We supply builders of small underwater vehicles, and they keep asking us for a waterproof brushless motor to drive a thruster propeller, something they can bolt into their own frames. Can you design one? Count on 2,000 a year. It runs on their 24 V batteries and three-wire sensorless controllers, at 160 rpm per volt: 0.9 N m at 15 A for good, 1.8 N m at the 30 A peak. The propeller thrusts up to 80 N either way; allow 20 N sideways on it as well, for weed and knocks. It only works under water, in the sea, down to 50 m, and they want IP68.

Keep the body within 55 mm diameter, 65 mm from mounting face to front face, and 550 g without leads. Their bracket takes four M4 screws on a 30 mm circle, 6 mm into the motor. It has a 22 mm hole in the middle and is open at the edge, where the leads run straight back. In front they need an 8 mm h6 shaft with its tip 65 mm ahead of the front face and the outer 50 mm bare. A 3 mm drive pin goes through it 27 mm from the tip, and an M4 screw into its end. Some bolt on a propeller hub instead, so we need four M3 that turn with the shaft, on a 27.5 mm circle, screws up to 8 mm in, with a 14 mm opening round the shaft.

The builders must be able to open it for cleaning with hand tools. We're a small motor works with a machine shop, so plan on five dies or moulds at most.

---

**What the sea and the propeller ask**

At 50 m the water presses with about 5 bar. Thrust is 80 N in both directions, so both need a solid stop. The drive pin sits 65 − 27 = 38 mm ahead of the front face, and the 20 N side load acts there on a long lever. Peak torque is 1.8 N m.

**1. Let the water in**

A dry motor needs a seal on the turning shaft. An ordinary lip seal takes about half a bar, a tenth of what 50 m asks; an oil-filled housing with a compensator adds parts and a leak path. I flood the motor instead and bury everything electric in resin. No moving seal then protects the winding, and the water cools it.

**2. Put the rotor outside, without gears**

With the rotor inside, a 55 mm body loses about 2 mm of housing, 2.5 mm of yoke and 7 mm of slot a side, which leaves a 32 mm bore. Torque grows with the square of the gap's diameter. Against a gap near 41 mm, the core would have to grow from 28 to about 28 × (41/32)² = 46 mm. With 30 mm for the ends that is 76 mm, over the limit of 65. A gearbox would need its own oil and seal. So the can turns round a fixed core, and drives the shaft directly.

The body comes to 50 mm diameter and 58 mm length. Its price is drag on the turning can.

**3. Magnets, teeth and turns**

Fourteen NdFeB magnets run round twelve teeth. Ten magnets would each carry 1.4 times the flux, and the can's wall would grow from 2.2 to about 3.1 mm. As it is, 0.9 T over half a magnet's 8 mm width gives 0.9 × 4 / 2.2 = 1.6 T in the steel.

I estimate 0.15 mWb a tooth. Nine turns a tooth, four coils in series and a star connection then give about 0.060 N m/A: 0.9 N m at 15 A and 1.8 N m at 30 A, before drag and iron loss. Eight turns would give 160 × 9/8 = 180 rpm/V.

Each turn is four 0.45 mm strands, 0.64 mm² together. Two phases in series hold about 5 m, so 0.0175 × 5 / 0.64 = 0.14 ohm. Warm, that makes 15² × 0.14 × 1.2 = 38 W. At 24 A/mm² the motor must not run dry.

**4. Share 0.8 mm between resin and water**

From core (40 mm) to magnets (41.6 mm bore) there is 0.8 mm a side. Resin covers each by 0.2 mm, and 0.4 mm stays open. Resin this thin can't be cast reliably, so both castings are made thicker and turned to size. Through the skin on the teeth, 38 W needs under 10 K: 38 × 0.0002 / (0.3 × 0.0027 m²).

**5. Spread the bearings, and stop thrust on metal**

The base and a long bearing tube are one piece of 6061-T6. A 688 bearing sits in the tube's tip and a 698 in the base, 36.8 mm apart between centres. The pin is 89.3 mm ahead of the rear one, so the front one carries 20 × 89.3 / 36.8 = 49 N. With both in the base, 10 mm apart, it would carry 179 N.

- **Thrust toward the base** goes from the shaft's 10 mm collar into the front bearing and its shoulder.
- **Thrust away from it** goes through circlip and shim into the rear bearing and its shoulder. The groove's wall sees 80 / (π × 7.8 × 0.19) = 17 MPa.

The retaining compound on the outer rings carries neither. Four vents round the rear bearing flood and drain the tube, so its seals don't hold back the depth's pressure.

**6. A shaft that comes out**

The shaft is 316 stainless. Its journal, 7.98 mm, slides in both bearings, so the rotor comes off once the circlip is out. The cap's seat is 8.04 mm in an 8.02 mm bore, and the 8 mm propeller end passes through that bore untouched.

At the loosest fit, about 28 MPa over 11.5 mm holds 0.12 × 28 × π × 8² / 2 × 11.5 = 3.9 N m. Two M3 grub screws back it up. At the pin hole, 1.8 N m gives 18 MPa in the full section and roughly four times that at the hole's rim, against a yield of at least 205 MPa.

**7. Join cap and can three ways**

The 6061-T6 cap is pressed into the S355 can. At the loosest fit, about 2.4 MPa over the 1.6 mm of full ring holds only 0.12 × 2.4 × π × 45.6² / 2 × 1.6 = 1.5 N m, less than the peak. Epoxy therefore sets in facing grooves, where 1.8 N m shears it at only 0.5 MPa, and the cap's fingers stand between the bonded magnets. An aluminium ring with matching fingers spaces their other ends.

**8. Twenty-four coil ends and three leads**

Loose splices would leave 24 ends to sort by hand. A ring-shaped FR4 board takes each in its own hole, joins the coils and closes the star. It lies in a well of the base with 1.4 mm of resin round its rim.

The three 3 mm leads run straight back through a rubber grommet. It only holds the resin in while it sets; afterwards the resin seals the leads and takes their pull. There are no sensor wires or hoses.

**Making 2,000 a year**

- **Base, cap, magnet ring:** turned and milled, then anodised. Most features are round or within reach of an end mill; the base's groove for the grommet's lip is undercut and needs a T-slot cutter.
- **Can:** turned from steel tube, coated black.
- **Shaft:** turned from 10 mm bar, which stays as the collar. Reliefs beside the collar let the grinding wheel run out.
- **Laminations:** 79 a motor pay for a die. The strip's own varnish bonds the stack.
- **Coils:** wound on the teeth by machine; the 2.5 mm slot mouth lets four strands pass side by side.
- **Spacer and board:** the spacer is turned from phenolic tube, the board etched and drilled.
- **Grommet:** moulded in EPDM.
- **Two resin bodies:** epoxy (listed as bakelite, the nearest thermoset), cast under vacuum, then machined. The rotor's mandrel needs draft.
- **Bought:** lead cable with a polyurethane jacket, magnets, bearings, shim, circlip, grub screws, insulating powder, impregnating resin and balancing putty.

**Assembly and service**

1. Bond the stack, coat it and wind it. Fit spacer and board, with the leads already soldered in; solder the coil ends.
2. Test the winding while it can still be repaired, then impregnate it.
3. Pass the leads through the base, bond the core on the tube and push the grommet in from behind.
4. Cast the stator's resin, turn it, and bond in the bearings.
5. Press can and cap together. Bond in seven magnets of one polarity, the ring, then the other seven.
6. Cast and bore the rotor's lining. Press in the shaft, tighten the grub screws and balance.
7. Guide the rotor over the stator; fit shim and circlip.

For cleaning, the motor comes off its bracket, and circlip and shim come out. The magnets would snatch the rotor out of bare hands, so a guide is packed with each motor: a steel bar, 10 mm thick and 12 mm wide, with an M6 × 50 screw, threaded to its head, through a tapped hole in the middle. Two M4 × 16 screws hold the bar across the mounting face, clear of the leads.

The M6 screw passes through the rear bearing and pushes the shaft 50 − 10 − 0.5 = 39.5 mm forward. The magnets then stand 39.5 − 28 = 11.5 mm clear of the core, while the front bearing still holds the shaft. To close the motor, the shaft goes through the front bearing onto the run-in screw, which then lets the rotor down 1 mm a turn. The potted winding can't be repaired.

**Check against the brief**

| Target | Verdict |
|---|---|
| 55 mm diameter, 65 mm length | Met: 50 and 58 mm |
| 550 g | Met on the estimate of 475 g; to be weighed |
| Shaft reach 65 mm, outer 50 mm bare | Met: 59.5 mm is clear of the cap's boss. The h6 band must still go into the shaft's tolerances |
| Pin, screws, bracket, bolt-on hub | Met: 3.2 mm pin hole; M4 threads 6 mm deep in the base, 10 mm in the shaft; 11 mm boss in the 14 mm opening; M3 screws 8 mm in end 1.5 mm short of the resin |
| 160 rpm/V, 0.9 and 1.8 N m | Speed to be tested; it rests on the flux estimate. Torque missed at the shaft, by drag and iron loss: they must be worked out, and the buyer asked for more current or fewer rpm/V |
| 15 A for good | Temperature to be tested in water, with a bolt-on hub too; 30 A makes 151 W, so its time limit must be worked out |
| 80 N either way | Met at the stops: 17 MPa on the groove, yield 205 MPa. The bearings' axial rating is to be checked, and their life in sea water to be tested |
| 20 N sideways | Met for static strength: 1.05 N m on the 7.7 mm relief gives 23 MPa before notch effect, a ninth of yield. Its corners are drawn sharp; they need a radius, and fatigue has to be worked out |
| 50 m, IP68 | To be tested; meant for winding and leads only |
| Opened with hand tools | Partly met: circlip pliers, a hex key and a spanner free the rotor, but the magnets snatch and can pinch fingers. The bar and its screw are there to hold the rotor back; no motor should go to a builder without them, or before they have been tried both off and on. As a tool, they aren't in the model |
| Five dies or moulds | Met: four, for laminations, grommet and two resin bodies |

Weak spots still open:

- The sliding inner rings can creep on the shaft; if it wears, the journal needs a hard coating.
- A scratch through the can's coating will rust, and beside the stainless shaft bare aluminium corrodes; touch-up paint and an anode have to be settled.
- A bolt-on hub closes the four face holes that let cooling water in; the hub's screws fill them, so the cap needs more water holes through its rim.

design.py (build123d, millimetres) builds the pieces and their assembly, and ends with product, the parts list, where each made piece names the folder of its shop programs. Its other words: bodies: what moves as one, the first standing still; joins: how the copies of a body hold; joints: a tree, each at 0 in the pose drawn; flexible: thin and springy; cables: drawn only; order: each copy with the way it comes from, and how far; show: about six seconds of the product at work; stands: false if it is held, hung or bolted down; mounted: what a wall, door or bench holds; part_of: the larger machine; in_place: wound, tied or threaded where it sits; carries: the load of its use; yearly: how many are made in a year; spec: the ratings, loads, sizes and flows of such a product; drives: what moves each axis; tools: tool points with their payload; tolerances: datums, sizes and fits that matter, by piece.

FILE: design.py
"""Flooded 50 mm brushless outrunner for an underwater thruster: 12 teeth, 14 magnets, 160 rpm/V, 24 V, 30 A."""
import functools
import math

from build123d import *


# Every piece but the grub screw has its z along the motor's axis, pointing to the propeller. Heights named *_Z count from the base's mounting face.

# Body
BODY_D = 50
BASE_H = 12.6
RUNNING_GAP = 0.4
CAN_L = 34
CAP_H = 11
RIM_CHAMFER = 1
EDGE_BREAK = 0.2
LEAD_IN = 0.3
CAN_Z = BASE_H + RUNNING_GAP
FACE_Z = CAN_Z + CAN_L + CAP_H

# Threads: major diameter, pitch
M3, M3_PITCH = 3, 0.5
M4, M4_PITCH = 4, 0.7
MOUTH = 0.2  # countersink of a tapped hole, a side

# Shaft
SHAFT_D = 8  # ground to h6, for the propeller
JOURNAL_D = 7.98  # ground to f6: 0.005 to 0.022 clear in the bearings, so that the rotor comes off for rinsing
JOURNAL_BAND = [-0.002, 0.007]  # 8 f6
HUB_SEAT_D, HUB_SEAT_TAPER = 8.04, 1  # ground to js5, for the cap, with a lead-in so long
COLLAR_D, COLLAR_L = 10, 1  # the cap is pressed home on its front face, and the front bearing's inner ring bears on its rear face
RELIEF_D, RELIEF_W = 7.7, 0.5  # for the grinding wheel, on both sides of the collar
NECK_D, NECK_L = 7.6, 3.15  # the grub screws bite into it at any angle, so that the shaft needs no clocking
SHAFT_REACH = 65
SHAFT_CHAMFER = 0.5
SHAFT_Z = 0.5  # its rear end stays inside the mounting face
SHAFT_L = FACE_Z + SHAFT_REACH - SHAFT_Z
PIN_HOLE_D, PIN_MOUTH_D = 3.2, 3.8  # takes the propeller's 3 mm drive pin
PIN_HOLE_FROM_TIP = 27
PIN_HOLE_ANGLE = 12  # from the grub screws; any angle serves
TIP_THREAD_L, TIP_DRILL_L = 10, 13  # M4 for the propeller's screw
TIP_MOUTH = 0.6
CENTRE_D = 3  # centre hole in the rear end

# Stainless ball bearings and what keeps the shaft in them
FRONT_BEARING_D, FRONT_BEARING_W, FRONT_INNER_D = 16, 5, 10.6  # 688
REAR_BEARING_D, REAR_BEARING_W, REAR_INNER_D = 19, 6, 11.5  # 698
SHIELD_GAP = 0.4  # on the diameter, round the inner ring
RACEWAY_DEPTH, BALL_PLAY = 0.4, 0.01
SEAT_PLAY = 0.02  # G7 seats, never tight: retaining compound holds the outer rings, and the balls keep their radial play
FRONT_SEAT_D, REAR_SEAT_D = FRONT_BEARING_D + SEAT_PLAY, REAR_BEARING_D + SEAT_PLAY
SHIM_BORE, SHIM_D, SHIM_T = 8.1, 10, 1.2  # on the inner ring only; picked from 1.0 to 1.4 for the end play, so always too thick to drop into the groove
CLIP_T, CLIP_BAND, CLIP_OFFSET, CLIP_GAP = 0.8, 1.2, 0.3, 1.6  # DIN 471 for an 8 mm shaft
CLIP_LUG_D, CLIP_EYE_D, CLIP_LUG_R, CLIP_LUG_ANGLE = 2.8, 1.2, 5.2, 22
GROOVE_D, GROOVE_W = 7.6, 0.9  # DIN 471; the 0.1 over the clip is the rotor's end play
CLIP_SEAT_Z = 2.5
REAR_BEARING_Z = CLIP_SEAT_Z + SHIM_T
REAR_SEAT_END = REAR_BEARING_Z + REAR_BEARING_W

# Base
TUBE_END_Z = 46
FRONT_BEARING_Z = TUBE_END_Z - FRONT_BEARING_W
CORE_BORE = 19
CORE_FLAT = 9  # from the axis; clocks the core and takes its torque
BOND_PLAY = 0.05  # on the diameter, for retaining compound; the tube is the core's pilot
TUBE_D = CORE_BORE - BOND_PLAY
TUBE_FLAT = CORE_FLAT - BOND_PLAY
TUBE_BORE = 14
SHOULDER_D = 22
UNDERCUT_D, UNDERCUT_W = 18.4, 0.7  # lets the core sit flat on its shoulder
CLIP_RECESS_D, CLIP_RECESS_H = 21, 2.5  # the vehicle's bracket leaves it open to the water
SHIELD_RELIEF_D, SHIELD_RELIEF_H = 17, 0.5
# Vents round the rear bearing flood, rinse and drain the tube, so that no bearing seal carries the depth's pressure
VENTS, VENT_W, VENT_R = 4, 6, 7.2
VENT_DEPTH = REAR_SEAT_END + 1
WELL_D, WELL_Z = 46, 7.9  # the recess for the joint board; resin fills it to the brim
KEY_D, KEY_Z, KEY_H = 47.2, 9.6, 1.5  # a groove in the well's wall, which keys the resin
MOUNT_PCD, MOUNT_COUNT, MOUNT_ANGLE = 30, 4, 45  # M4, to the vehicle's bracket
MOUNT_THREAD_L, MOUNT_DRILL_L = 6, 7.1  # blind and flat-bottomed, so that neither screw nor water reaches the board

# Leads and their grommet
LEAD_D = 3  # 16 AWG in polyurethane, roughened where it is potted: the resin bonds to it, seals it and takes the pull
LEAD_PITCH = 4.2
LEAD_R = 19  # from the axis
LEAD_LOOKS = [("#ee3a20", 21.5, 0.3), ("#e6dc1e", 22, 0), ("#1c1c1e", 18.5, 1)]  # colour, length drawn, lean
LEAD_SPOTS = [(LEAD_R, k * LEAD_PITCH) for k in (-1, 0, 1)]
GROMMET_SEAT_W, GROMMET_SEAT_H = 6.4, 4
LIP_GROOVE_W, LIP_GROOVE_H = 7.6, 1.5  # under the seat's shoulder: the grommet's lip snaps into it
GROMMET_H = 3.5  # squeezed, it lengthens until it reaches from the seat's shoulder to the mounting face
LIP_W, LIP_H, LIP_CHAMFER = 7.4, 1.4, 0.5
GROMMET_SQUEEZE, GROMMET_HOLE_D = 0.2, 2.7  # a side, and round each lead: its walls give a sixth
LEAD_SLOT_W = 5.6  # the leads pass it freely, and resin fills it round them, down to the grommet

# Rotor can and magnets
CAN_BORE = 45.6  # its wall is the return path of the magnets' flux
POLES = 14
MAGNET_L, MAGNET_W, MAGNET_T = 28, 8, 2  # thickness with its glue line
MAGNET_CHAMFER = 0.3  # on the long edges of its back, which lead it into its pocket
GLUE_LINE = 0.05
MAGNET_BORE = CAN_BORE - 2 * MAGNET_T
POCKET_PLAY = 0.2  # across a magnet and along it: a glue line, full of the epoxy that the magnet is bedded in, and shut in by the lining
MAGNET_SLOT_W = MAGNET_W + POCKET_PLAY
RING_SEAT_D, RING_SEAT_H = 47.6, 2.8  # in the can's mouth: the magnet ring stops on its shoulder
RING_RECESS = 0.6  # resin covers the ring so deep, flush with the can's end
RING_H = RING_SEAT_H - RING_RECESS
RING_D, FINGER_D = RING_SEAT_D - 2 * GLUE_LINE, CAN_BORE - 2 * GLUE_LINE
RING_BORE = 42
FINGER_H = 3
TAPER_W, TAPER_ANGLE = 0.4, 30  # on both flanks of each finger's tip
RING_Z = CAN_Z + RING_RECESS
MAGNET_Z = CAN_Z + RING_SEAT_H + POCKET_PLAY
RESIN_SKIN = 0.2  # on magnets and teeth, cast thicker and turned to size; 0.4 of the 0.8 magnetic gap stays open
COATING_BORE, COATING_BORED = MAGNET_BORE - 2 * RESIN_SKIN, 37  # so deep from the can's mouth; beyond that it stays as cast
COATING_CAST_BORE = 38  # at the cap's web
CAST_DRAFT = 0.6

# Front cap
BOSS_D, BOSS_H, BOSS_FILLET, BOSS_CHAMFER = 11, 5.5, 0.5, 0.4
HUB_PCD, HUB_HOLES = 27.5, 4  # M3, for a propeller hub's screws, which may enter 8 deep; left open, they let cooling water in
GRUB_FROM_FACE = 7.5
GRUB_Z = FACE_Z - GRUB_FROM_FACE
GRUB_COUNT = 2  # the second lies opposite, for balance
GRUB_L, GRUB_POINT, GRUB_KEY, GRUB_SOCKET = 5, 0.35, 1.5, 2  # ISO 4026 M3 x 5
KEY_HOLE_D = 3.1  # lets the grub screw and its key through the rim
WEB_T = 5
HUB_D = 17
HUB_L = FACE_Z - TUBE_END_Z - COLLAR_L
CAP_BORE = HUB_SEAT_D - 0.02  # press fit, reamed to JS6; the shaft's propeller end passes through it untouched
SPIGOT_D = CAN_BORE + 0.05  # press fit, js7 in JS7; its fingers also key it to the magnets
SPIGOT_L = CAN_Z + CAN_L - MAGNET_Z - MAGNET_L
LOCK_W, LOCK_DEPTH = 1.1, 0.3  # facing grooves in spigot and can, where epoxy sets to a ring that locks them
LOCK_FROM_SEAM = 0.9
PUTTY_D, PUTTY_H, PUTTY_R = 5, 1.2, 16  # a dab inside the web

# Places along the shaft, from its rear end
GROOVE_AT = CLIP_SEAT_Z - GROOVE_W - SHAFT_Z
COLLAR_AT = TUBE_END_Z - SHAFT_Z
NECK_AT = GRUB_Z - NECK_L / 2 - SHAFT_Z
HUB_SEAT_FROM, HUB_SEAT_TO = COLLAR_AT + COLLAR_L + RELIEF_W, FACE_Z + BOSS_H - LEAD_IN - HUB_SEAT_TAPER - SHAFT_Z

# Stator core
TEETH = 12
CORE_D = 40
SHEET_T, SHEETS = 0.35, 79  # a sheet more or less sets the stack's length
VARNISH_T = 0.005  # the strip's own bonding varnish between two sheets, as baked
SHEET_PITCH = SHEET_T + VARNISH_T
CORE_L = SHEET_PITCH * SHEETS - VARNISH_T
CORE_Z = MAGNET_Z
TOOTH_W = 3.6
TOOTH_ROOT, TOOTH_SHOE = 11.7, 18.5  # along the tooth, from the axis
SLOT_MOUTH = 2.5  # 2.1 over the insulation: a turn's four strands pass it side by side
SLOT_RADIUS = 0.4
SLOT_OVERRUN = 0.5  # a slot runs so far past the rim
INSULATION_T = 0.2

# Coils: 9 turns a tooth, four in series a phase, in star
STRANDS, STRAND_D, STRAND_OVER_ENAMEL = 4, 0.45, 0.49  # in hand; copper fills 44% of a slot
WIRE_D = STRAND_D * math.sqrt(STRANDS)  # they are drawn as one wire of the same copper
WIRE_PITCH = STRAND_OVER_ENAMEL * math.sqrt(STRANDS)
FIRST_ROW = 12.9  # along the tooth, from the axis
WIRE_BEND_R = 1.2  # round the tooth's corners
# Six turns out from the root, and three back over them; the last goes in by lanes of 1.5 and 1.0, and lies 0.5 from its neighbour
LAYER_ROWS = {1: (0, 1, 2, 3, 4, 5), 2: (5, 4, 3)}
# The wire's passes through the slots: row, and layer (+ on one flank, - on the other)
PASSES = [(row, side * layer) for layer, rows in LAYER_ROWS.items() for row in rows for side in (1, -1)]
END_LAYERS = [1] * 11 + [2, 2, 3, 2, 2, 2]  # of the end turns between them; one crosses the turn that climbs
# The impregnating resin follows the turns, and the potting fills what it leaves; it is drawn as one ring round them
WINDING_D, WINDING_Z, WINDING_TOP_Z = 38.6, 12, 47.1
POTTING_D, POTTING_TOP_Z = CORE_D + 2 * RESIN_SKIN, 48.5

# Joint board: 1.4 of resin lies round its rim, 0.7 over its joints, and 0.9 between these and the nearest turn
BOARD_D, BOARD_BORE, BOARD_T = 43.2, SHOULDER_D + 0.2, 1.2
BOARD_Z = 9.3
TAIL_HOLE_D, LEAD_HOLE_D = 1.3, 2.1
LEAD_PAD_D, SOLDER_H = 3.1, 0.7
TAIL_Z = BOARD_Z - SOLDER_H
SPACER_D = 24.6  # inside the coils, from the core to the board, which stops on it
SPACER_Z = BOARD_Z + BOARD_T
SPACER_H = CORE_Z - INSULATION_T - SPACER_Z

STATOR_ANGLE = 94
ROTOR_ANGLE = 103.5

UP = (Align.CENTER, Align.CENTER, Align.MIN)
DOWN = (Align.CENTER, Align.CENTER, Align.MAX)


def turned(*corners):
    """The half section of a turned piece, through (diameter, z) corners; a third number is a chamfer there."""
    with BuildSketch(Plane.XZ) as section:
        Polygon(*[(d / 2, z) for d, z, *_ in corners], align=None)
        for d, z, *size in corners:
            if size:
                chamfer(section.vertices().sort_by_distance((d / 2, z))[0], size[0])
    return section.sketch


def groove(d, floor_d, start, end):
    """The four corners of a square groove in a half section."""
    return (d, start), (floor_d, start), (floor_d, end), (d, end)


def tapped_hole(d, pitch, thread_l, drill_l, mouth=MOUTH, flat=False):
    """What a blind tapped hole takes out, from z = 0 down: countersink, thread, tap drill and its 140 degree point or flat end."""
    core = d - pitch
    point = 0 if flat else core / 2 / math.tan(math.radians(70))
    with BuildPart() as hole:
        revolve(turned((0, 0), (0, -drill_l - point), (core, -drill_l), (core, -thread_l), (d, -thread_l), (d, -mouth), (d + 2 * mouth, 0)), Axis.Z)
    return hole.part


def lead_slot(width):
    """The oblong round the three leads."""
    with BuildSketch() as slot:
        SlotCenterToCenter(2 * LEAD_PITCH, width, rotation=90)
    return slot.sketch


def magnet_slots():
    """Fourteen gaps through a rim that ends at z = 0, which leave the tapered fingers that space the magnets."""
    half, taper_h = MAGNET_SLOT_W / 2, TAPER_W / math.tan(math.radians(TAPER_ANGLE))
    flank = [(half + TAPER_W, 0), (half, -taper_h), (half, -FINGER_H)]
    with BuildPart() as slot:
        with BuildSketch(Plane.YZ.offset((MAGNET_BORE + MAGNET_T) / 2)):
            Polygon(*[(-y, z) for y, z in flank], *flank[::-1], align=None)
        extrude(amount=MAGNET_T, both=True)
    with BuildPart() as pattern:
        with PolarLocations(0, POLES):
            add(slot.part)
    return pattern.part


def make_base():
    """Its origin is the middle of the mounting face; the leads and the tube's flat lie toward +x."""
    with BuildPart() as base:
        revolve(turned(
            (CLIP_RECESS_D, 0, LEAD_IN), (BODY_D, 0, RIM_CHAMFER), (BODY_D, BASE_H, EDGE_BREAK),
            (WELL_D, BASE_H), *groove(WELL_D, KEY_D, KEY_Z + KEY_H, KEY_Z), (WELL_D, WELL_Z), (SHOULDER_D, WELL_Z), (SHOULDER_D, CORE_Z),
            (UNDERCUT_D, CORE_Z), (UNDERCUT_D, CORE_Z + UNDERCUT_W), (TUBE_D, CORE_Z + UNDERCUT_W), (TUBE_D, TUBE_END_Z, LEAD_IN),
            (FRONT_SEAT_D, TUBE_END_Z, LEAD_IN), (FRONT_SEAT_D, FRONT_BEARING_Z), (TUBE_BORE, FRONT_BEARING_Z),
            (TUBE_BORE, REAR_SEAT_END + SHIELD_RELIEF_H), (SHIELD_RELIEF_D, REAR_SEAT_END + SHIELD_RELIEF_H), (SHIELD_RELIEF_D, REAR_SEAT_END),
            (REAR_SEAT_D, REAR_SEAT_END), (REAR_SEAT_D, CLIP_RECESS_H, LEAD_IN), (CLIP_RECESS_D, CLIP_RECESS_H)), Axis.Z)
        with Locations((TUBE_FLAT, 0, CORE_Z)):
            Box(TUBE_D, TUBE_D, TUBE_END_Z, align=(Align.MIN, Align.CENTER, Align.MIN), mode=Mode.SUBTRACT)
        with PolarLocations(VENT_R, VENTS):
            Cylinder(VENT_W / 2, VENT_DEPTH, align=UP, mode=Mode.SUBTRACT)
        for width, start, end in ((GROMMET_SEAT_W, 0, GROMMET_SEAT_H), (LIP_GROOVE_W, GROMMET_SEAT_H - LIP_GROOVE_H, GROMMET_SEAT_H), (LEAD_SLOT_W, 0, WELL_Z)):
            with BuildSketch(Plane.XY.offset(start)):
                with Locations((LEAD_R, 0)):
                    add(lead_slot(width))
            extrude(amount=end - start, mode=Mode.SUBTRACT)
        mounting_face = base.faces().sort_by(Axis.Z)[0]
        chamfer(mounting_face.inner_wires().sort_by(SortBy.LENGTH)[0].edges(), LEAD_IN)
        with PolarLocations(MOUNT_PCD / 2, MOUNT_COUNT, MOUNT_ANGLE):
            add(tapped_hole(M4, M4_PITCH, MOUNT_THREAD_L, MOUNT_DRILL_L, flat=True), rotation=(180, 0, 0), mode=Mode.SUBTRACT)
    return base.part


def key_holes():
    """The ways for the grub screws and their key through the cap's rim, at z = 0."""
    with BuildPart() as holes:
        with PolarLocations(BODY_D / 2, GRUB_COUNT):
            Cylinder(KEY_HOLE_D / 2, (BODY_D - HUB_PCD) / 2, rotation=(0, 90, 0), align=DOWN)
    return holes.part


def make_front_cap():
    """Its origin is the middle of the front face."""
    finger_tips, lock = -CAP_H - SPIGOT_L - FINGER_H, -CAP_H - LOCK_FROM_SEAM
    with BuildPart() as cap:
        revolve(turned(
            (CAP_BORE, -HUB_L, LEAD_IN), (HUB_D, -HUB_L), (HUB_D, -WEB_T), (RING_BORE, -WEB_T),
            (RING_BORE, finger_tips), (SPIGOT_D, finger_tips, LEAD_IN),
            *groove(SPIGOT_D, SPIGOT_D - 2 * LOCK_DEPTH, lock - LOCK_W, lock), (SPIGOT_D, -CAP_H),
            (BODY_D, -CAP_H, EDGE_BREAK), (BODY_D, 0, RIM_CHAMFER), (BOSS_D, 0),
            (BOSS_D, BOSS_H, BOSS_CHAMFER), (CAP_BORE, BOSS_H, LEAD_IN)), Axis.Z)
        fillet(cap.edges().filter_by(GeomType.CIRCLE).filter_by_position(Axis.Z, 0, 0).sort_by(SortBy.RADIUS)[0], BOSS_FILLET)
        with Locations(Location((0, 0, finger_tips), (180, 0, 0))):
            add(magnet_slots(), mode=Mode.SUBTRACT)
        with PolarLocations(HUB_PCD / 2, HUB_HOLES):
            CounterSinkHole(M3 / 2, M3 / 2 + MOUTH, WEB_T, counter_sink_angle=90)
        with BuildSketch(Plane.YZ):
            with Locations((0, -GRUB_FROM_FACE)):
                Circle(M3 / 2)
        extrude(amount=HUB_D / 2, both=True, mode=Mode.SUBTRACT)
        with Locations((0, 0, -GRUB_FROM_FACE)):
            add(key_holes(), mode=Mode.SUBTRACT)
    return cap.part


def make_rotor_can():
    lock = CAN_L - LOCK_FROM_SEAM
    with BuildPart() as can:
        revolve(turned(
            (RING_SEAT_D, 0, LEAD_IN), (BODY_D, 0, EDGE_BREAK), (BODY_D, CAN_L, EDGE_BREAK), (CAN_BORE, CAN_L, LEAD_IN),
            *groove(CAN_BORE, CAN_BORE + 2 * LOCK_DEPTH, lock, lock - LOCK_W), (CAN_BORE, RING_SEAT_H), (RING_SEAT_D, RING_SEAT_H)), Axis.Z)
    return can.part


def make_magnet_ring():
    tips = RING_H + FINGER_H
    with BuildPart() as ring:
        revolve(turned(
            (RING_BORE, 0, EDGE_BREAK), (RING_D, 0, EDGE_BREAK), (RING_D, RING_H, EDGE_BREAK), (FINGER_D, RING_H),
            (FINGER_D, tips, LEAD_IN), (RING_BORE, tips)), Axis.Z)
        with Locations((0, 0, tips)):
            add(magnet_slots(), mode=Mode.SUBTRACT)
    return ring.part


def make_shaft():
    """Its origin is the middle of the rear end."""
    collar_end = COLLAR_AT + COLLAR_L
    with BuildPart() as shaft:
        revolve(turned(
            (0, CENTRE_D / 2), (CENTRE_D, 0), (JOURNAL_D, 0, LEAD_IN), *groove(JOURNAL_D, GROOVE_D, GROOVE_AT, GROOVE_AT + GROOVE_W),
            (JOURNAL_D, COLLAR_AT - RELIEF_W), (RELIEF_D, COLLAR_AT - RELIEF_W), (RELIEF_D, COLLAR_AT), (COLLAR_D, COLLAR_AT),
            (COLLAR_D, collar_end), (RELIEF_D, collar_end), (RELIEF_D, HUB_SEAT_FROM), (HUB_SEAT_D, HUB_SEAT_FROM),
            *groove(HUB_SEAT_D, NECK_D, NECK_AT, NECK_AT + NECK_L), (HUB_SEAT_D, HUB_SEAT_TO), (SHAFT_D, HUB_SEAT_TO + HUB_SEAT_TAPER),
            (SHAFT_D, SHAFT_L, SHAFT_CHAMFER), (0, SHAFT_L)), Axis.Z)
        with Locations((0, 0, SHAFT_L)):
            add(tapped_hole(M4, M4_PITCH, TIP_THREAD_L, TIP_DRILL_L, TIP_MOUTH), mode=Mode.SUBTRACT)
        with PolarLocations(SHAFT_D / 2 + LEAD_IN, 2, PIN_HOLE_ANGLE):
            with Locations(Location((0, 0, SHAFT_L - PIN_HOLE_FROM_TIP), (0, 90, 0))):
                CounterSinkHole(PIN_HOLE_D / 2, PIN_MOUTH_D / 2 + LEAD_IN, SHAFT_D, counter_sink_angle=90)
    return shaft.part


def slot_corners(coat=0.0):
    """Corners (x, y, radius) of the slot that lies along +x, between two teeth that are coated so thick."""
    half = math.radians(180 / TEETH)
    flank, root, shoe, mouth = TOOTH_W / 2 + coat, TOOTH_ROOT + coat, TOOTH_SHOE - coat, SLOT_MOUTH / 2 - coat

    def on_flank(along):
        return along * math.cos(half) + flank * math.sin(half), along * math.sin(half) - flank * math.cos(half)

    lip = (shoe - mouth * math.sin(half)) / math.cos(half)
    side = [(*on_flank(root), SLOT_RADIUS - coat), (*on_flank(shoe), SLOT_RADIUS - coat), (lip, mouth, EDGE_BREAK + coat), (CORE_D / 2 + SLOT_OVERRUN, mouth, 0)]
    return [(x, -y, r) for x, y, r in side] + side[::-1]


def slots(coat=0.0):
    """The twelve slots; a tooth lies along +x."""
    corners = slot_corners(coat)
    with BuildSketch() as slot:
        Polygon(*[c[:2] for c in corners], align=None)
        for x, y, radius in corners:
            if radius:
                fillet(slot.vertices().sort_by_distance((x, y))[0], radius)
    with BuildSketch() as pattern:
        with PolarLocations(0, TEETH, 180 / TEETH):
            add(slot.sketch)
    return pattern.sketch


def core_bore():
    """The round bore with its flat."""
    with BuildSketch() as bore:
        Circle(CORE_BORE / 2)
        split(bisect_by=Plane.YZ.offset(CORE_FLAT), keep=Keep.BOTTOM)
    return bore.sketch


def make_lamination():
    with BuildPart() as lamination:
        with BuildSketch():
            Circle(CORE_D / 2)
            add(core_bore(), mode=Mode.SUBTRACT)
            add(slots(), mode=Mode.SUBTRACT)
        extrude(amount=SHEET_T)
    return lamination.part


def make_core_insulation():
    """Epoxy powder on the stack's ends and slot walls; the shoulder's seat and the tooth faces stay bare."""
    with BuildPart() as coat:
        with BuildSketch(Plane.XY.offset(-INSULATION_T)):
            Circle(CORE_D / 2)
            Circle(SHOULDER_D / 2, mode=Mode.SUBTRACT)
            add(slots(INSULATION_T), mode=Mode.SUBTRACT)
        extrude(amount=CORE_L + 2 * INSULATION_T)
        with BuildSketch():
            Circle(BODY_D / 2)
            add(slots(), mode=Mode.SUBTRACT)
        extrude(amount=CORE_L, mode=Mode.SUBTRACT)
    return coat.part


def wire_spot(row, layer):
    """Where a pass lies beside the tooth along +x."""
    across = TOOTH_W / 2 + INSULATION_T + (abs(layer) - 0.5) * WIRE_PITCH
    return FIRST_ROW + row * WIRE_PITCH, math.copysign(across, layer)


def wire_corners():
    """The wire's centre line from tail to tail, above the core's rear face, before its corners are rounded."""
    rises = [INSULATION_T + WIRE_BEND_R + (layer - 1) * WIRE_PITCH for layer in END_LAYERS]
    levels = [TAIL_Z - CORE_Z, *[-rise if k % 2 else CORE_L + rise for k, rise in enumerate(rises)], TAIL_Z - CORE_Z]
    return [Vector(*wire_spot(*p), z) for p, *ends in zip(PASSES, levels, levels[1:]) for z in ends]


@functools.cache
def make_coil():
    """Its origin is the middle of the core's rear face; both tails reach through the joint board."""
    corners = wire_corners()
    with BuildPart() as coil:
        with BuildLine() as path:
            FilletPolyline(*corners, radius=WIRE_BEND_R)
        with BuildSketch(Plane(corners[0])):
            Circle(WIRE_D / 2)
        sweep(path=path.wire())
    return coil.part


def tail_spots(tooth):
    """Where the start and the finish of that tooth's coil meet the board."""
    return [Vector(*wire_spot(*p)).rotate(Axis.Z, tooth * 360 / TEETH) for p in (PASSES[0], PASSES[-1])]


def make_joint_board():
    with BuildPart() as board:
        with BuildSketch():
            Circle(BOARD_D / 2)
            Circle(BOARD_BORE / 2, mode=Mode.SUBTRACT)
            with Locations(*[spot for tooth in range(TEETH) for spot in tail_spots(tooth)]):
                Circle(TAIL_HOLE_D / 2, mode=Mode.SUBTRACT)
            with Locations(*LEAD_SPOTS):
                Circle(LEAD_HOLE_D / 2, mode=Mode.SUBTRACT)
        extrude(amount=BOARD_T)
    return board.part


def make_board_spacer():
    with BuildPart() as spacer:
        Cylinder(SPACER_D / 2, SPACER_H, align=UP)
        Hole(BOARD_BORE / 2)
    return spacer.part


def make_lead_grommet():
    """Drawn unsqueezed; its origin is the middle of its inner face, where the lip is and the leads enter."""
    with BuildPart() as grommet:
        extrude(lead_slot(GROMMET_SEAT_W + 2 * GROMMET_SQUEEZE), -GROMMET_H)
        extrude(lead_slot(LIP_W), -LIP_H)
        chamfer(grommet.edges().group_by(Axis.Z)[-1], LIP_CHAMFER)
        with Locations(*[(0, y) for _, y in LEAD_SPOTS]):
            CounterSinkHole(GROMMET_HOLE_D / 2, GROMMET_HOLE_D / 2 + LEAD_IN, counter_sink_angle=90)
    return grommet.part


def insulated_core():
    """The stack with its coat, outside the shoulder, about the base's origin."""
    with BuildPart() as core:
        with BuildSketch(Plane.XY.offset(CORE_Z - INSULATION_T)):
            Circle(CORE_D / 2)
            Circle(SHOULDER_D / 2, mode=Mode.SUBTRACT)
            add(slots(INSULATION_T), mode=Mode.SUBTRACT)
        extrude(amount=CORE_L + 2 * INSULATION_T)
    return core.part


def winding_outline():
    """The half section of the impregnated winding."""
    rear, front = CORE_Z - INSULATION_T, CORE_Z + CORE_L + INSULATION_T
    return turned((SPACER_D, WINDING_Z), (WINDING_D, WINDING_Z), (WINDING_D, WINDING_TOP_Z), (SPACER_D, WINDING_TOP_Z), *groove(SPACER_D, SHOULDER_D, front, rear))


def make_winding_impregnation():
    """Resin that fills the slots and clings between the turns; it shares the base's origin."""
    with BuildPart() as resin:
        revolve(winding_outline(), Axis.Z)
        add(insulated_core(), mode=Mode.SUBTRACT)
        with Locations((0, 0, CORE_Z)):
            with PolarLocations(0, TEETH):
                add(make_coil(), mode=Mode.SUBTRACT)
    return resin.part


def buried_parts():
    """What the potting closes round, about the base's origin: the core, the impregnated winding with its tails, the spacer, the board, and the leads with their joints."""
    with BuildPart() as buried:
        add(insulated_core())
        revolve(winding_outline(), Axis.Z)
        with Locations(*[spot + (0, 0, TAIL_Z) for tooth in range(TEETH) for spot in tail_spots(tooth)]):
            Cylinder(WIRE_D / 2, CORE_Z - TAIL_Z, align=UP)
        # The resin stays out of their 0.1 of play on the shoulder
        for d, z, height in ((SPACER_D, SPACER_Z, SPACER_H), (BOARD_D, BOARD_Z, BOARD_T)):
            with BuildSketch(Plane.XY.offset(z)):
                Circle(d / 2)
                Circle(SHOULDER_D / 2, mode=Mode.SUBTRACT)
            extrude(amount=height)
        with Locations(*[(x, y, BOARD_Z) for x, y in LEAD_SPOTS]):
            Cylinder(LEAD_D / 2, BOARD_Z, align=DOWN)
        with Locations(*[(x, y, BOARD_Z + BOARD_T / 2) for x, y in LEAD_SPOTS]):
            Cylinder(LEAD_PAD_D / 2, BOARD_T + 2 * SOLDER_H)
    return buried.part


def resin_body(*outside):
    """The potting before the buried parts are taken out; outside: the corners of its half section from the base's front face to its top."""
    core_end = CORE_Z + CORE_L
    with BuildPart() as resin:
        revolve(turned(
            (SHOULDER_D, WELL_Z), (WELL_D, WELL_Z), *groove(WELL_D, KEY_D, KEY_Z, KEY_Z + KEY_H), (WELL_D, BASE_H),
            *outside, (SHOULDER_D, POTTING_TOP_Z), (TUBE_D, TUBE_END_Z), (TUBE_D, core_end), (SHOULDER_D, core_end)), Axis.Z)
        with BuildSketch(Plane.XY.offset(core_end)):
            Circle(TUBE_D / 2)
            split(bisect_by=Plane.YZ.offset(TUBE_FLAT), keep=Keep.TOP)
        extrude(amount=TUBE_END_Z - core_end)
        with BuildSketch(Plane.XY.offset(GROMMET_SEAT_H)):
            with Locations((LEAD_R, 0)):
                add(lead_slot(LEAD_SLOT_W))
        extrude(amount=WELL_Z - GROMMET_SEAT_H)
    return resin.part


def make_stator_potting():
    """Resin in the base's well, in the slots' mouths and over the winding, with a skin on the teeth; it shares the base's origin."""
    with BuildPart() as potting:
        add(resin_body((POTTING_D, BASE_H), (POTTING_D, POTTING_TOP_Z, RIM_CHAMFER)))
        add(buried_parts(), mode=Mode.SUBTRACT)
    return potting.part


def arc_segment(back_d):
    """A magnet's section round the motor's axis, along +x."""
    with BuildSketch() as segment:
        Circle(back_d / 2)
        Circle(MAGNET_BORE / 2, mode=Mode.SUBTRACT)
        Rectangle(BODY_D, MAGNET_W, align=(Align.MIN, Align.CENTER), mode=Mode.INTERSECT)
    return segment.sketch


def make_magnet():
    with BuildPart() as magnet:
        extrude(arc_segment(CAN_BORE - 2 * GLUE_LINE), MAGNET_L)
        chamfer(magnet.edges().filter_by(Axis.Z).group_by(Axis.X)[-1], MAGNET_CHAMFER)
    return magnet.part


def bedded_magnets():
    """All the magnets with the glue that they are bedded in, about the can's origin."""
    with BuildPart() as magnets:
        with BuildSketch(Plane.XY.offset(MAGNET_Z - CAN_Z)):
            with PolarLocations(0, POLES):
                add(arc_segment(CAN_BORE))
        extrude(amount=MAGNET_L)
    return magnets.part


def cast_bore(z):
    """The lining's bore as the mandrel leaves it, so far from the can's mouth."""
    return COATING_CAST_BORE + 2 * (FACE_Z - WEB_T - CAN_Z - z) * math.tan(math.radians(CAST_DRAFT))


def lining_back():
    """The corners of the lining's half section from the mouth to the web: round the ring, along the can between the fingers' tips, and along the cap."""
    return ((RING_SEAT_D + 2 * LEAD_IN, 0), (RING_SEAT_D, LEAD_IN), (RING_SEAT_D, RING_RECESS), (RING_BORE, RING_RECESS),
            *groove(RING_BORE, CAN_BORE, RING_SEAT_H + FINGER_H, CAN_L - SPIGOT_L - FINGER_H), (RING_BORE, FACE_Z - WEB_T - CAN_Z))


def make_rotor_coating():
    """One lining from the can's mouth to the cap's web: water meets no magnet, finger, glue line or steel of the bore; it shares the can's origin."""
    with BuildPart() as coating:
        revolve(turned(
            (COATING_BORE, 0, LEAD_IN), *lining_back(), (COATING_CAST_BORE, FACE_Z - WEB_T - CAN_Z),
            (cast_bore(COATING_BORED), COATING_BORED), (COATING_BORE, COATING_BORED)), Axis.Z)
        add(bedded_magnets(), mode=Mode.SUBTRACT)
        with Locations((0, 0, GRUB_Z - CAN_Z)):
            add(key_holes(), mode=Mode.SUBTRACT)
    return coating.part


def make_balancing_putty():
    """A dab that hangs under z = 0."""
    with BuildPart() as putty:
        Cylinder(PUTTY_D / 2, PUTTY_H, align=DOWN)
        fillet(putty.edges().sort_by(Axis.Z)[0], PUTTY_H - EDGE_BREAK)
    return putty.part


def ball_row(outside, inner_d, width, play=0.0):
    """The balls as one ring, which runs in the inner ring's raceway"""
    with BuildPart() as row:
        with Locations((0, 0, width / 2)):
            Torus((outside + SHAFT_D) / 4, (outside + SHAFT_D) / 4 - inner_d / 2 + RACEWAY_DEPTH + play)
    return row.part


def inner_ring(outside, inner_d, width):
    with BuildPart() as ring:
        Cylinder(inner_d / 2, width, align=UP)
        Hole(SHAFT_D / 2)
        add(ball_row(outside, inner_d, width, BALL_PLAY), mode=Mode.SUBTRACT)
    return ring.part


def outer_ring(outside, inner_d, width):
    """With the balls and the seals."""
    with BuildPart() as ring:
        Cylinder(outside / 2, width, align=UP)
        chamfer(ring.edges().filter_by(GeomType.CIRCLE), LEAD_IN)
        Hole((inner_d + SHIELD_GAP) / 2)
        add(ball_row(outside, inner_d, width))
    return ring.part


def make_front_bearing_inner_ring():
    return inner_ring(FRONT_BEARING_D, FRONT_INNER_D, FRONT_BEARING_W)


def make_front_bearing_outer_ring():
    return outer_ring(FRONT_BEARING_D, FRONT_INNER_D, FRONT_BEARING_W)


def make_rear_bearing_inner_ring():
    return inner_ring(REAR_BEARING_D, REAR_INNER_D, REAR_BEARING_W)


def make_rear_bearing_outer_ring():
    return outer_ring(REAR_BEARING_D, REAR_INNER_D, REAR_BEARING_W)


def make_shim():
    with BuildPart() as shim:
        Cylinder(SHIM_D / 2, SHIM_T, align=UP)
        Hole(SHIM_BORE / 2)
    return shim.part


def make_circlip():
    """DIN 471, 8 x 0.8: a tapering band, open at +x between two lugs with holes for the pliers."""
    bore = GROOVE_D / 2
    with BuildPart() as clip:
        with BuildSketch():
            with Locations((-CLIP_OFFSET, 0)):
                Circle(bore + CLIP_BAND)
            with PolarLocations(CLIP_LUG_R, 2, -CLIP_LUG_ANGLE, 2 * CLIP_LUG_ANGLE, endpoint=True):
                Circle(CLIP_LUG_D / 2)
                Circle(CLIP_EYE_D / 2, mode=Mode.SUBTRACT)
            Circle(bore, mode=Mode.SUBTRACT)
            Rectangle(SHAFT_D, CLIP_GAP, align=(Align.MIN, Align.CENTER), mode=Mode.SUBTRACT)
        extrude(amount=CLIP_T)
    return clip.part


def make_grub_screw():
    """ISO 4026 M3 x 5; its origin is the middle of the socket's face."""
    with BuildPart() as screw:
        revolve(turned((0, 0), (0, -GRUB_L), (M3, -GRUB_L, GRUB_POINT), (M3, 0)), Axis.Z)
        with BuildSketch():
            RegularPolygon(GRUB_KEY / 2, 6, major_radius=False)
        extrude(amount=-GRUB_SOCKET, mode=Mode.SUBTRACT)
    return screw.part


MOTOR = Location((0, FACE_Z, BODY_D / 2), (90, 0, 0))


def fixed(z=0.0, angle=0.0):
    """A place on the stator, so far from the mounting face."""
    return MOTOR * Location((0, 0, z), (0, 0, STATOR_ANGLE + angle))


def turning(z=0.0, angle=0.0):
    """A place on the rotor."""
    return MOTOR * Location((0, 0, z), (0, 0, ROTOR_ANGLE + angle))


def point(place, x=0.0, y=0.0, z=0.0):
    return [round(v, 3) for v in (place * Pos(x, y, z)).position]


if __name__ == "__main__":
    lamination, coil, magnet, grub_screw = make_lamination(), make_coil(), make_magnet(), make_grub_screw()
    grub_place = Location((NECK_D / 2 + GRUB_L, 0, 0), (0, 90, 0))
    assembly = Compound(children=[
        fixed() * make_base(),  # Base-1
        *[fixed(CORE_Z + k * SHEET_PITCH) * lamination for k in range(SHEETS)],  # Lamination
        fixed(CORE_Z) * make_core_insulation(),  # Core insulation-1
        *[fixed(CORE_Z, k * 360 / TEETH) * coil for k in range(TEETH)],  # Coil
        fixed() * make_winding_impregnation(),  # Winding impregnation-1
        fixed(SPACER_Z) * make_board_spacer(),  # Board spacer-1
        fixed(BOARD_Z) * make_joint_board(),  # Joint board-1
        fixed(GROMMET_SEAT_H) * Pos(LEAD_R, 0) * make_lead_grommet(),  # Lead grommet-1
        fixed() * make_stator_potting(),  # Stator potting-1
        fixed(FRONT_BEARING_Z) * make_front_bearing_outer_ring(),  # Front bearing outer ring-1
        turning(FRONT_BEARING_Z) * make_front_bearing_inner_ring(),  # Front bearing inner ring-1
        fixed(REAR_BEARING_Z) * make_rear_bearing_outer_ring(),  # Rear bearing outer ring-1
        turning(REAR_BEARING_Z) * make_rear_bearing_inner_ring(),  # Rear bearing inner ring-1
        turning(SHAFT_Z) * make_shaft(),  # Shaft-1
        turning(FACE_Z) * make_front_cap(),  # Front cap-1
        *[turning(GRUB_Z, k * 360 / GRUB_COUNT) * grub_place * grub_screw for k in range(GRUB_COUNT)],  # Grub screw
        turning(CAN_Z) * make_rotor_can(),  # Rotor can-1
        *[turning(MAGNET_Z, k * 360 / POLES) * magnet for k in range(0, POLES, 2)],  # North magnet
        *[turning(MAGNET_Z, k * 360 / POLES) * magnet for k in range(1, POLES, 2)],  # South magnet
        turning(RING_Z) * make_magnet_ring(),  # Magnet ring-1
        turning(CAN_Z) * make_rotor_coating(),  # Rotor coating-1
        turning(FACE_Z - WEB_T, 180 / HUB_HOLES) * Pos(PUTTY_R, 0) * make_balancing_putty(),  # Balancing putty-1
        turning(CLIP_SEAT_Z) * make_shim(),  # Shim-1
        turning(CLIP_SEAT_Z - CLIP_T) * make_circlip(),  # Circlip-1
    ])

LAMINATIONS = [f"Lamination-{k + 1}" for k in range(SHEETS)]
COILS = [f"Coil-{k + 1}" for k in range(TEETH)]
MAGNETS = [f"{pole} magnet-{k + 1}" for pole in ("North", "South") for k in range(POLES // 2)]
GRUB_SCREWS = [f"Grub screw-{k + 1}" for k in range(GRUB_COUNT)]
FRONT, REAR = [0, -1, 0], [0, 1, 0]
MAGNET_KIND = f"NdFeB N45SH arc magnet R{CAN_BORE / 2 - GLUE_LINE:g} / R{MAGNET_BORE / 2:g}, {MAGNET_W} wide, {MAGNET_L} long, nickel plated"


def lead(spot, colour, length, lean):
    """A phase lead from its pad in the joint board, through resin and grommet, out toward the controller."""
    x, y = spot
    way = [point(fixed(BOARD_Z), x, y), point(fixed(), x, y), point(fixed(-length), x, y + lean)]
    return {"d": LEAD_D, "finish": f"{colour} plastic", "through": [["stator", p, REAR] for p in way]}


def outward(angle, length=1.0):
    """A move straight away from the axis, at that angle on the rotor."""
    return [round(v, 5) for v in (turning(0, angle) * Pos(length, 0)).position - turning().position]


def lay_magnets(names, first):
    """Every second magnet goes down the open bell, clear of the wall, and then straight out onto its glue."""
    return [{"put": [name], "path": [outward((first + 2 * k) * 360 / POLES, -2 * MAGNET_T), [0, 50, 0]]} for k, name in enumerate(names)]


def bands(d, size, *heights):
    """The band of a diameter on the piece's drawing, for each of its lands by a height on it."""
    return [{"at": [0, d / 2, round(z, 3)], "size": size} for z in heights]


product = {
    "name": "Waterproof brushless thruster motor, 50 mm, long shaft",
    "yearly": 2000,
    "pieces": {
        "Base": {"folder": "base", "material": "aluminium 6061-T6", "finish": "matte black anodised"},
        "Front cap": {"folder": "front_cap", "material": "aluminium 6061-T6", "finish": "matte black anodised",
                      "threads": [{"male": False, "d": M3, "pitch": M3_PITCH, "from": [s * SHAFT_D / 2, 0, -GRUB_FROM_FACE], "to": [s * HUB_D / 2, 0, -GRUB_FROM_FACE]} for s in (1, -1)]},
        "Rotor can": {"folder": "rotor_can", "material": "structural steel S355", "finish": "gloss black paint"},  # electrocoat
        "Magnet ring": {"folder": "magnet_ring", "material": "aluminium 6061-T6", "finish": "matte black anodised"},
        "Shaft": {"folder": "shaft", "material": "stainless steel 316", "finish": "polished stainless steel"},  # cold-drawn bar, bright from fine grinding
        "Lamination": {"folder": "lamination", "material": "electrical steel M270-35A", "finish": "grey steel"},
        # A limp bundle of thin strands under class H enamel, wound straight onto its tooth
        "Coil": {"folder": "coil", "material": "copper", "finish": "copper", "flexible": True},
        "Board spacer": {"folder": "board_spacer", "material": "phenolic laminate", "finish": "brown plastic"},
        "Joint board": {"folder": "joint_board", "material": "FR4", "finish": "green plastic"},
        "Lead grommet": {"folder": "lead_grommet", "material": "rubber EPDM", "finish": "black rubber"},
        "Stator potting": {"folder": "stator_potting", "material": "bakelite", "finish": "dark grey plastic"},
        "Rotor coating": {"folder": "rotor_coating", "material": "bakelite", "finish": "dark grey plastic"},
        # Powder, impregnating resin and putty are bought by weight, and take their shape in place.
        "Core insulation": {"bought": "epoxy resin coating powder, class F, fused on", "material": "epoxy resin", "finish": "#3f8f3a plastic", "grams": 2.5},
        "Winding impregnation": {"bought": "epoxy impregnating resin, thixotropic, class F", "material": "epoxy resin", "finish": "#b8862b plastic", "grams": 11.5},
        "Balancing putty": {"bought": "epoxy balancing putty", "material": "epoxy resin", "finish": "blue plastic", "grams": 0.05},
        "North magnet": {"bought": f"{MAGNET_KIND}, north inside", "material": "neodymium", "finish": "nickel", "grams": 3.3},
        "South magnet": {"bought": f"{MAGNET_KIND}, south inside", "material": "neodymium", "finish": "nickel", "grams": 3.3},
        # The bearings are the stainless, sealed kinds with waterproof grease, S688-2RS and S698-2RS; each is drawn as two rings
        "Front bearing outer ring": {"bought": "BEARING 688", "finish": "stainless steel"},
        "Front bearing inner ring": {"bought": "BEARING 688", "finish": "stainless steel"},
        "Rear bearing outer ring": {"bought": "BEARING 698", "finish": "stainless steel"},
        "Rear bearing inner ring": {"bought": "BEARING 698", "finish": "stainless steel"},
        "Shim": {"bought": f"shim washer 8 x {SHIM_D} x {SHIM_T}, stainless", "material": "stainless steel 316", "finish": "stainless steel", "grams": 0.26},
        "Circlip": {"bought": "circlip DIN 471 8 x 0.8, stainless", "material": "stainless spring steel 301", "finish": "stainless steel", "grams": 0.2, "flexible": True},
        "Grub screw": {"bought": "ISO4026 M3x5", "finish": "stainless steel"},
    },
    "bodies": {
        "stator": ["Base-1"],
        "rotor": ["Shaft-1", "Front cap-1", *GRUB_SCREWS, "Rotor can-1", *MAGNETS, "Magnet ring-1", "Rotor coating-1", "Balancing putty-1",
                  "Front bearing inner ring-1", "Rear bearing inner ring-1", "Shim-1", "Circlip-1"],
    },
    "joins": [
        *[[sheet, "Base-1", "glue"] for sheet in LAMINATIONS[round(UNDERCUT_W / SHEET_PITCH):]],
        *[[a, b, "glue"] for a, b in zip(LAMINATIONS, LAMINATIONS[1:])],  # by their bonding varnish
        *[["Core insulation-1", sheet, "glue"] for sheet in LAMINATIONS],
        *[[coil, "Joint board-1", "solder"] for coil in COILS],
        *[["Winding impregnation-1", wetted, "glue"] for wetted in ("Core insulation-1", "Board spacer-1", *COILS)],
        *[["Stator potting-1", buried, "overmould"] for buried in ("Base-1", "Core insulation-1", "Winding impregnation-1", "Board spacer-1", "Joint board-1", *LAMINATIONS)],
        ["Lead grommet-1", "Base-1", "snap"],
        # Retaining compound holds the outer rings. The inner rings slide on the shaft, between its collar and the shim.
        ["Front bearing outer ring-1", "Base-1", "glue"],
        ["Rear bearing outer ring-1", "Base-1", "glue"],
        ["Shaft-1", "Front cap-1", "press"],
        *[[screw, "Front cap-1", "glue"] for screw in GRUB_SCREWS],  # medium thread locker, which a key undoes
        ["Front cap-1", "Rotor can-1", "press"],  # and bonded, with epoxy in the facing grooves
        *[[bonded, "Rotor can-1", "glue"] for bonded in (*MAGNETS, "Magnet ring-1")],
        *[["Rotor coating-1", buried, "overmould"] for buried in ("Rotor can-1", "Front cap-1", "Magnet ring-1", *MAGNETS)],
        ["Balancing putty-1", "Front cap-1", "glue"],
        ["Circlip-1", "Shaft-1", "snap"],  # opened with pliers and let go in its groove
    ],
    # The two press fits centre the bell and pass its torque to the shaft; the journal slides in the bearings
    "tolerances": {
        "Shaft": {"features": [*bands(JOURNAL_D, JOURNAL_BAND, COLLAR_AT / 2),
                               *bands(HUB_SEAT_D, "js5", (HUB_SEAT_FROM + NECK_AT) / 2, (NECK_AT + NECK_L + HUB_SEAT_TO) / 2)]},
        "Front cap": {"features": [*bands(CAP_BORE, "JS6", 0),
                                   *bands(SPIGOT_D, "js7", -CAP_H - LOCK_FROM_SEAM / 2, -CAP_H - (LOCK_FROM_SEAM + LOCK_W + SPIGOT_L) / 2)]},
        "Rotor can": {"features": bands(CAN_BORE, "JS7", CAN_L / 2, CAN_L - (LEAD_IN + LOCK_FROM_SEAM) / 2)},
    },
    "joints": [{"name": "spin", "type": "hinge", "on": "stator", "moves": "rotor", "at": point(MOTOR, z=FACE_Z), "axis": FRONT}],
    # Direct drive. 0.15 mWb a tooth, 36 turns a phase in star and 7 pole pairs give 0.060 N m an ampere and 158 rpm/V, with 0.14 ohm:
    # 0.9 N m at 15 A for good, 1.8 N m at the 30 A peak, 3,750 rpm unloaded at 24 V. "by" names one of 12 coils and 14 magnets
    "drives": [{"joint": "spin", "by": ["Coil-1", "North magnet-1"], "rated": 0.9, "peak": 1.8, "speed": 3750 * 6, "brake": False}],
    # The payload is no weight but the propeller's thrust, 80 N along the shaft either way
    "tools": [{"on": "Shaft-1", "at": point(MOTOR, z=FACE_Z + SHAFT_REACH - PIN_HOLE_FROM_TIP), "payload_kg": 8}],
    # Supply: one rail, 24 V from the vehicle's six-cell battery, 15 A for good and 30 A at the peak, through the vehicle's fuse,
    #   main switch and cut-off to a sensorless three-phase controller of 40 A or more. These stay in the vehicle.
    # Motor: phases U (red), V (yellow) and W (black), 16 AWG polyurethane leads from the controller, through grommet and resin, soldered
    #   to pads 1, 2 and 3 of J1. The board leads U through coils 12, 11, 5, 6, V through 1, 2, 8, 7 and W through 4, 3, 9, 10 to the star.
    # There is no brake, encoder, sensor or fan: the controller reads the idle phase, and the water cools.
    "cables": [lead(spot, *look) for spot, look in zip(LEAD_SPOTS, LEAD_LOOKS)],
    "order": [
        {"put": ["Base-1"]},
        {"group": "wound core", "steps": [
            # The sheets are stacked on an arbor that fills bore and flat, pressed at 2 MPa and baked at 190 C, which fuses their varnish
            {"put": LAMINATIONS[:1]},
            *[{"put": [sheet], "from": FRONT, "travel": 5} for sheet in LAMINATIONS[1:]],
            {"put": ["Core insulation-1"], "in_place": "poured"},  # sprayed on as powder and fused
            *[{"put": [coil], "in_place": "wound"} for coil in COILS],
            {"put": ["Board spacer-1"], "from": REAR, "travel": 10},
            {"put": ["Joint board-1"], "from": REAR, "travel": 10},  # onto the spacer, with the leads already soldered in and clipped
            {"put": ["Winding impregnation-1"], "in_place": "poured"},  # drawn in under vacuum, and gelled while the core turns
        ]},
        {"put": ["@wound core"], "from": FRONT, "travel": 45},  # the leads go through the open slot first, and are drawn on from behind
        {"put": ["Lead grommet-1"], "from": REAR, "travel": 30},  # threaded on the leads' free ends, slid up them and pushed home
        {"put": ["Stator potting-1"], "in_place": "poured"},  # in its mould, and then turned
        {"put": ["Front bearing outer ring-1", "Front bearing inner ring-1"], "from": FRONT, "travel": 15},
        {"put": ["Rear bearing outer ring-1", "Rear bearing inner ring-1"], "from": REAR, "travel": 15},
        {"group": "bell", "steps": [
            {"put": ["Front cap-1"]},
            {"put": ["Rotor can-1"], "from": REAR, "travel": 50},
            # The north magnets lie too far apart to draw each other askew, and clock the ring; the south ones drop into closed pockets
            *lay_magnets(MAGNETS[:POLES // 2], 0),
            {"put": ["Magnet ring-1"], "from": REAR, "travel": 20},
            *lay_magnets(MAGNETS[POLES // 2:], 1),
            {"put": ["Rotor coating-1"], "from": REAR, "travel": 50},  # the way of its mandrel: it is cast in place, and then bored
            {"put": ["Shaft-1"], "from": REAR, "travel": 115},  # tip first, until the collar meets the hub
            *[{"put": [screw], "from": outward(k * 360 / GRUB_COUNT), "travel": 25} for k, screw in enumerate(GRUB_SCREWS)],
            {"put": ["Balancing putty-1"], "from": REAR, "travel": 55},  # dabbed in soft, where and as much as the balancer asks
        ]},
        {"put": ["@bell"], "from": FRONT, "travel": 55},
        {"put": ["Shim-1"], "from": REAR, "travel": 10},
        {"put": ["Circlip-1"], "from": REAR, "travel": 10},
    ],
    "show": [{"move": {"spin": 180}, "seconds": 1.5}, {"move": {"spin": 1440}, "seconds": 2.5, "steady": True}, {"move": {"spin": 720}, "seconds": 2}],
    "carries": [{"on": ["Shaft-1"], "newtons": 80, "way": way} for way in (REAR, FRONT)],
    "stands": False,
    "mounted": ["Base-1"],
    "part_of": "underwater thruster",
    # IP68 is meant for the potted winding and leads; water runs through the rest
    "spec": {"size": [BODY_D, FACE_Z + SHAFT_REACH, BODY_D], "grams": 475, "volts": 24, "watts": 720, "ip": 68,
             "mates": [["Base-1", f"PCD {MOUNT_PCD}"], ["Front cap-1", f"PCD {HUB_PCD}"], ["Shaft-1", "M4"]],
             "loads": [{"joint": "spin", "newton_metres": 1.8}]},
}
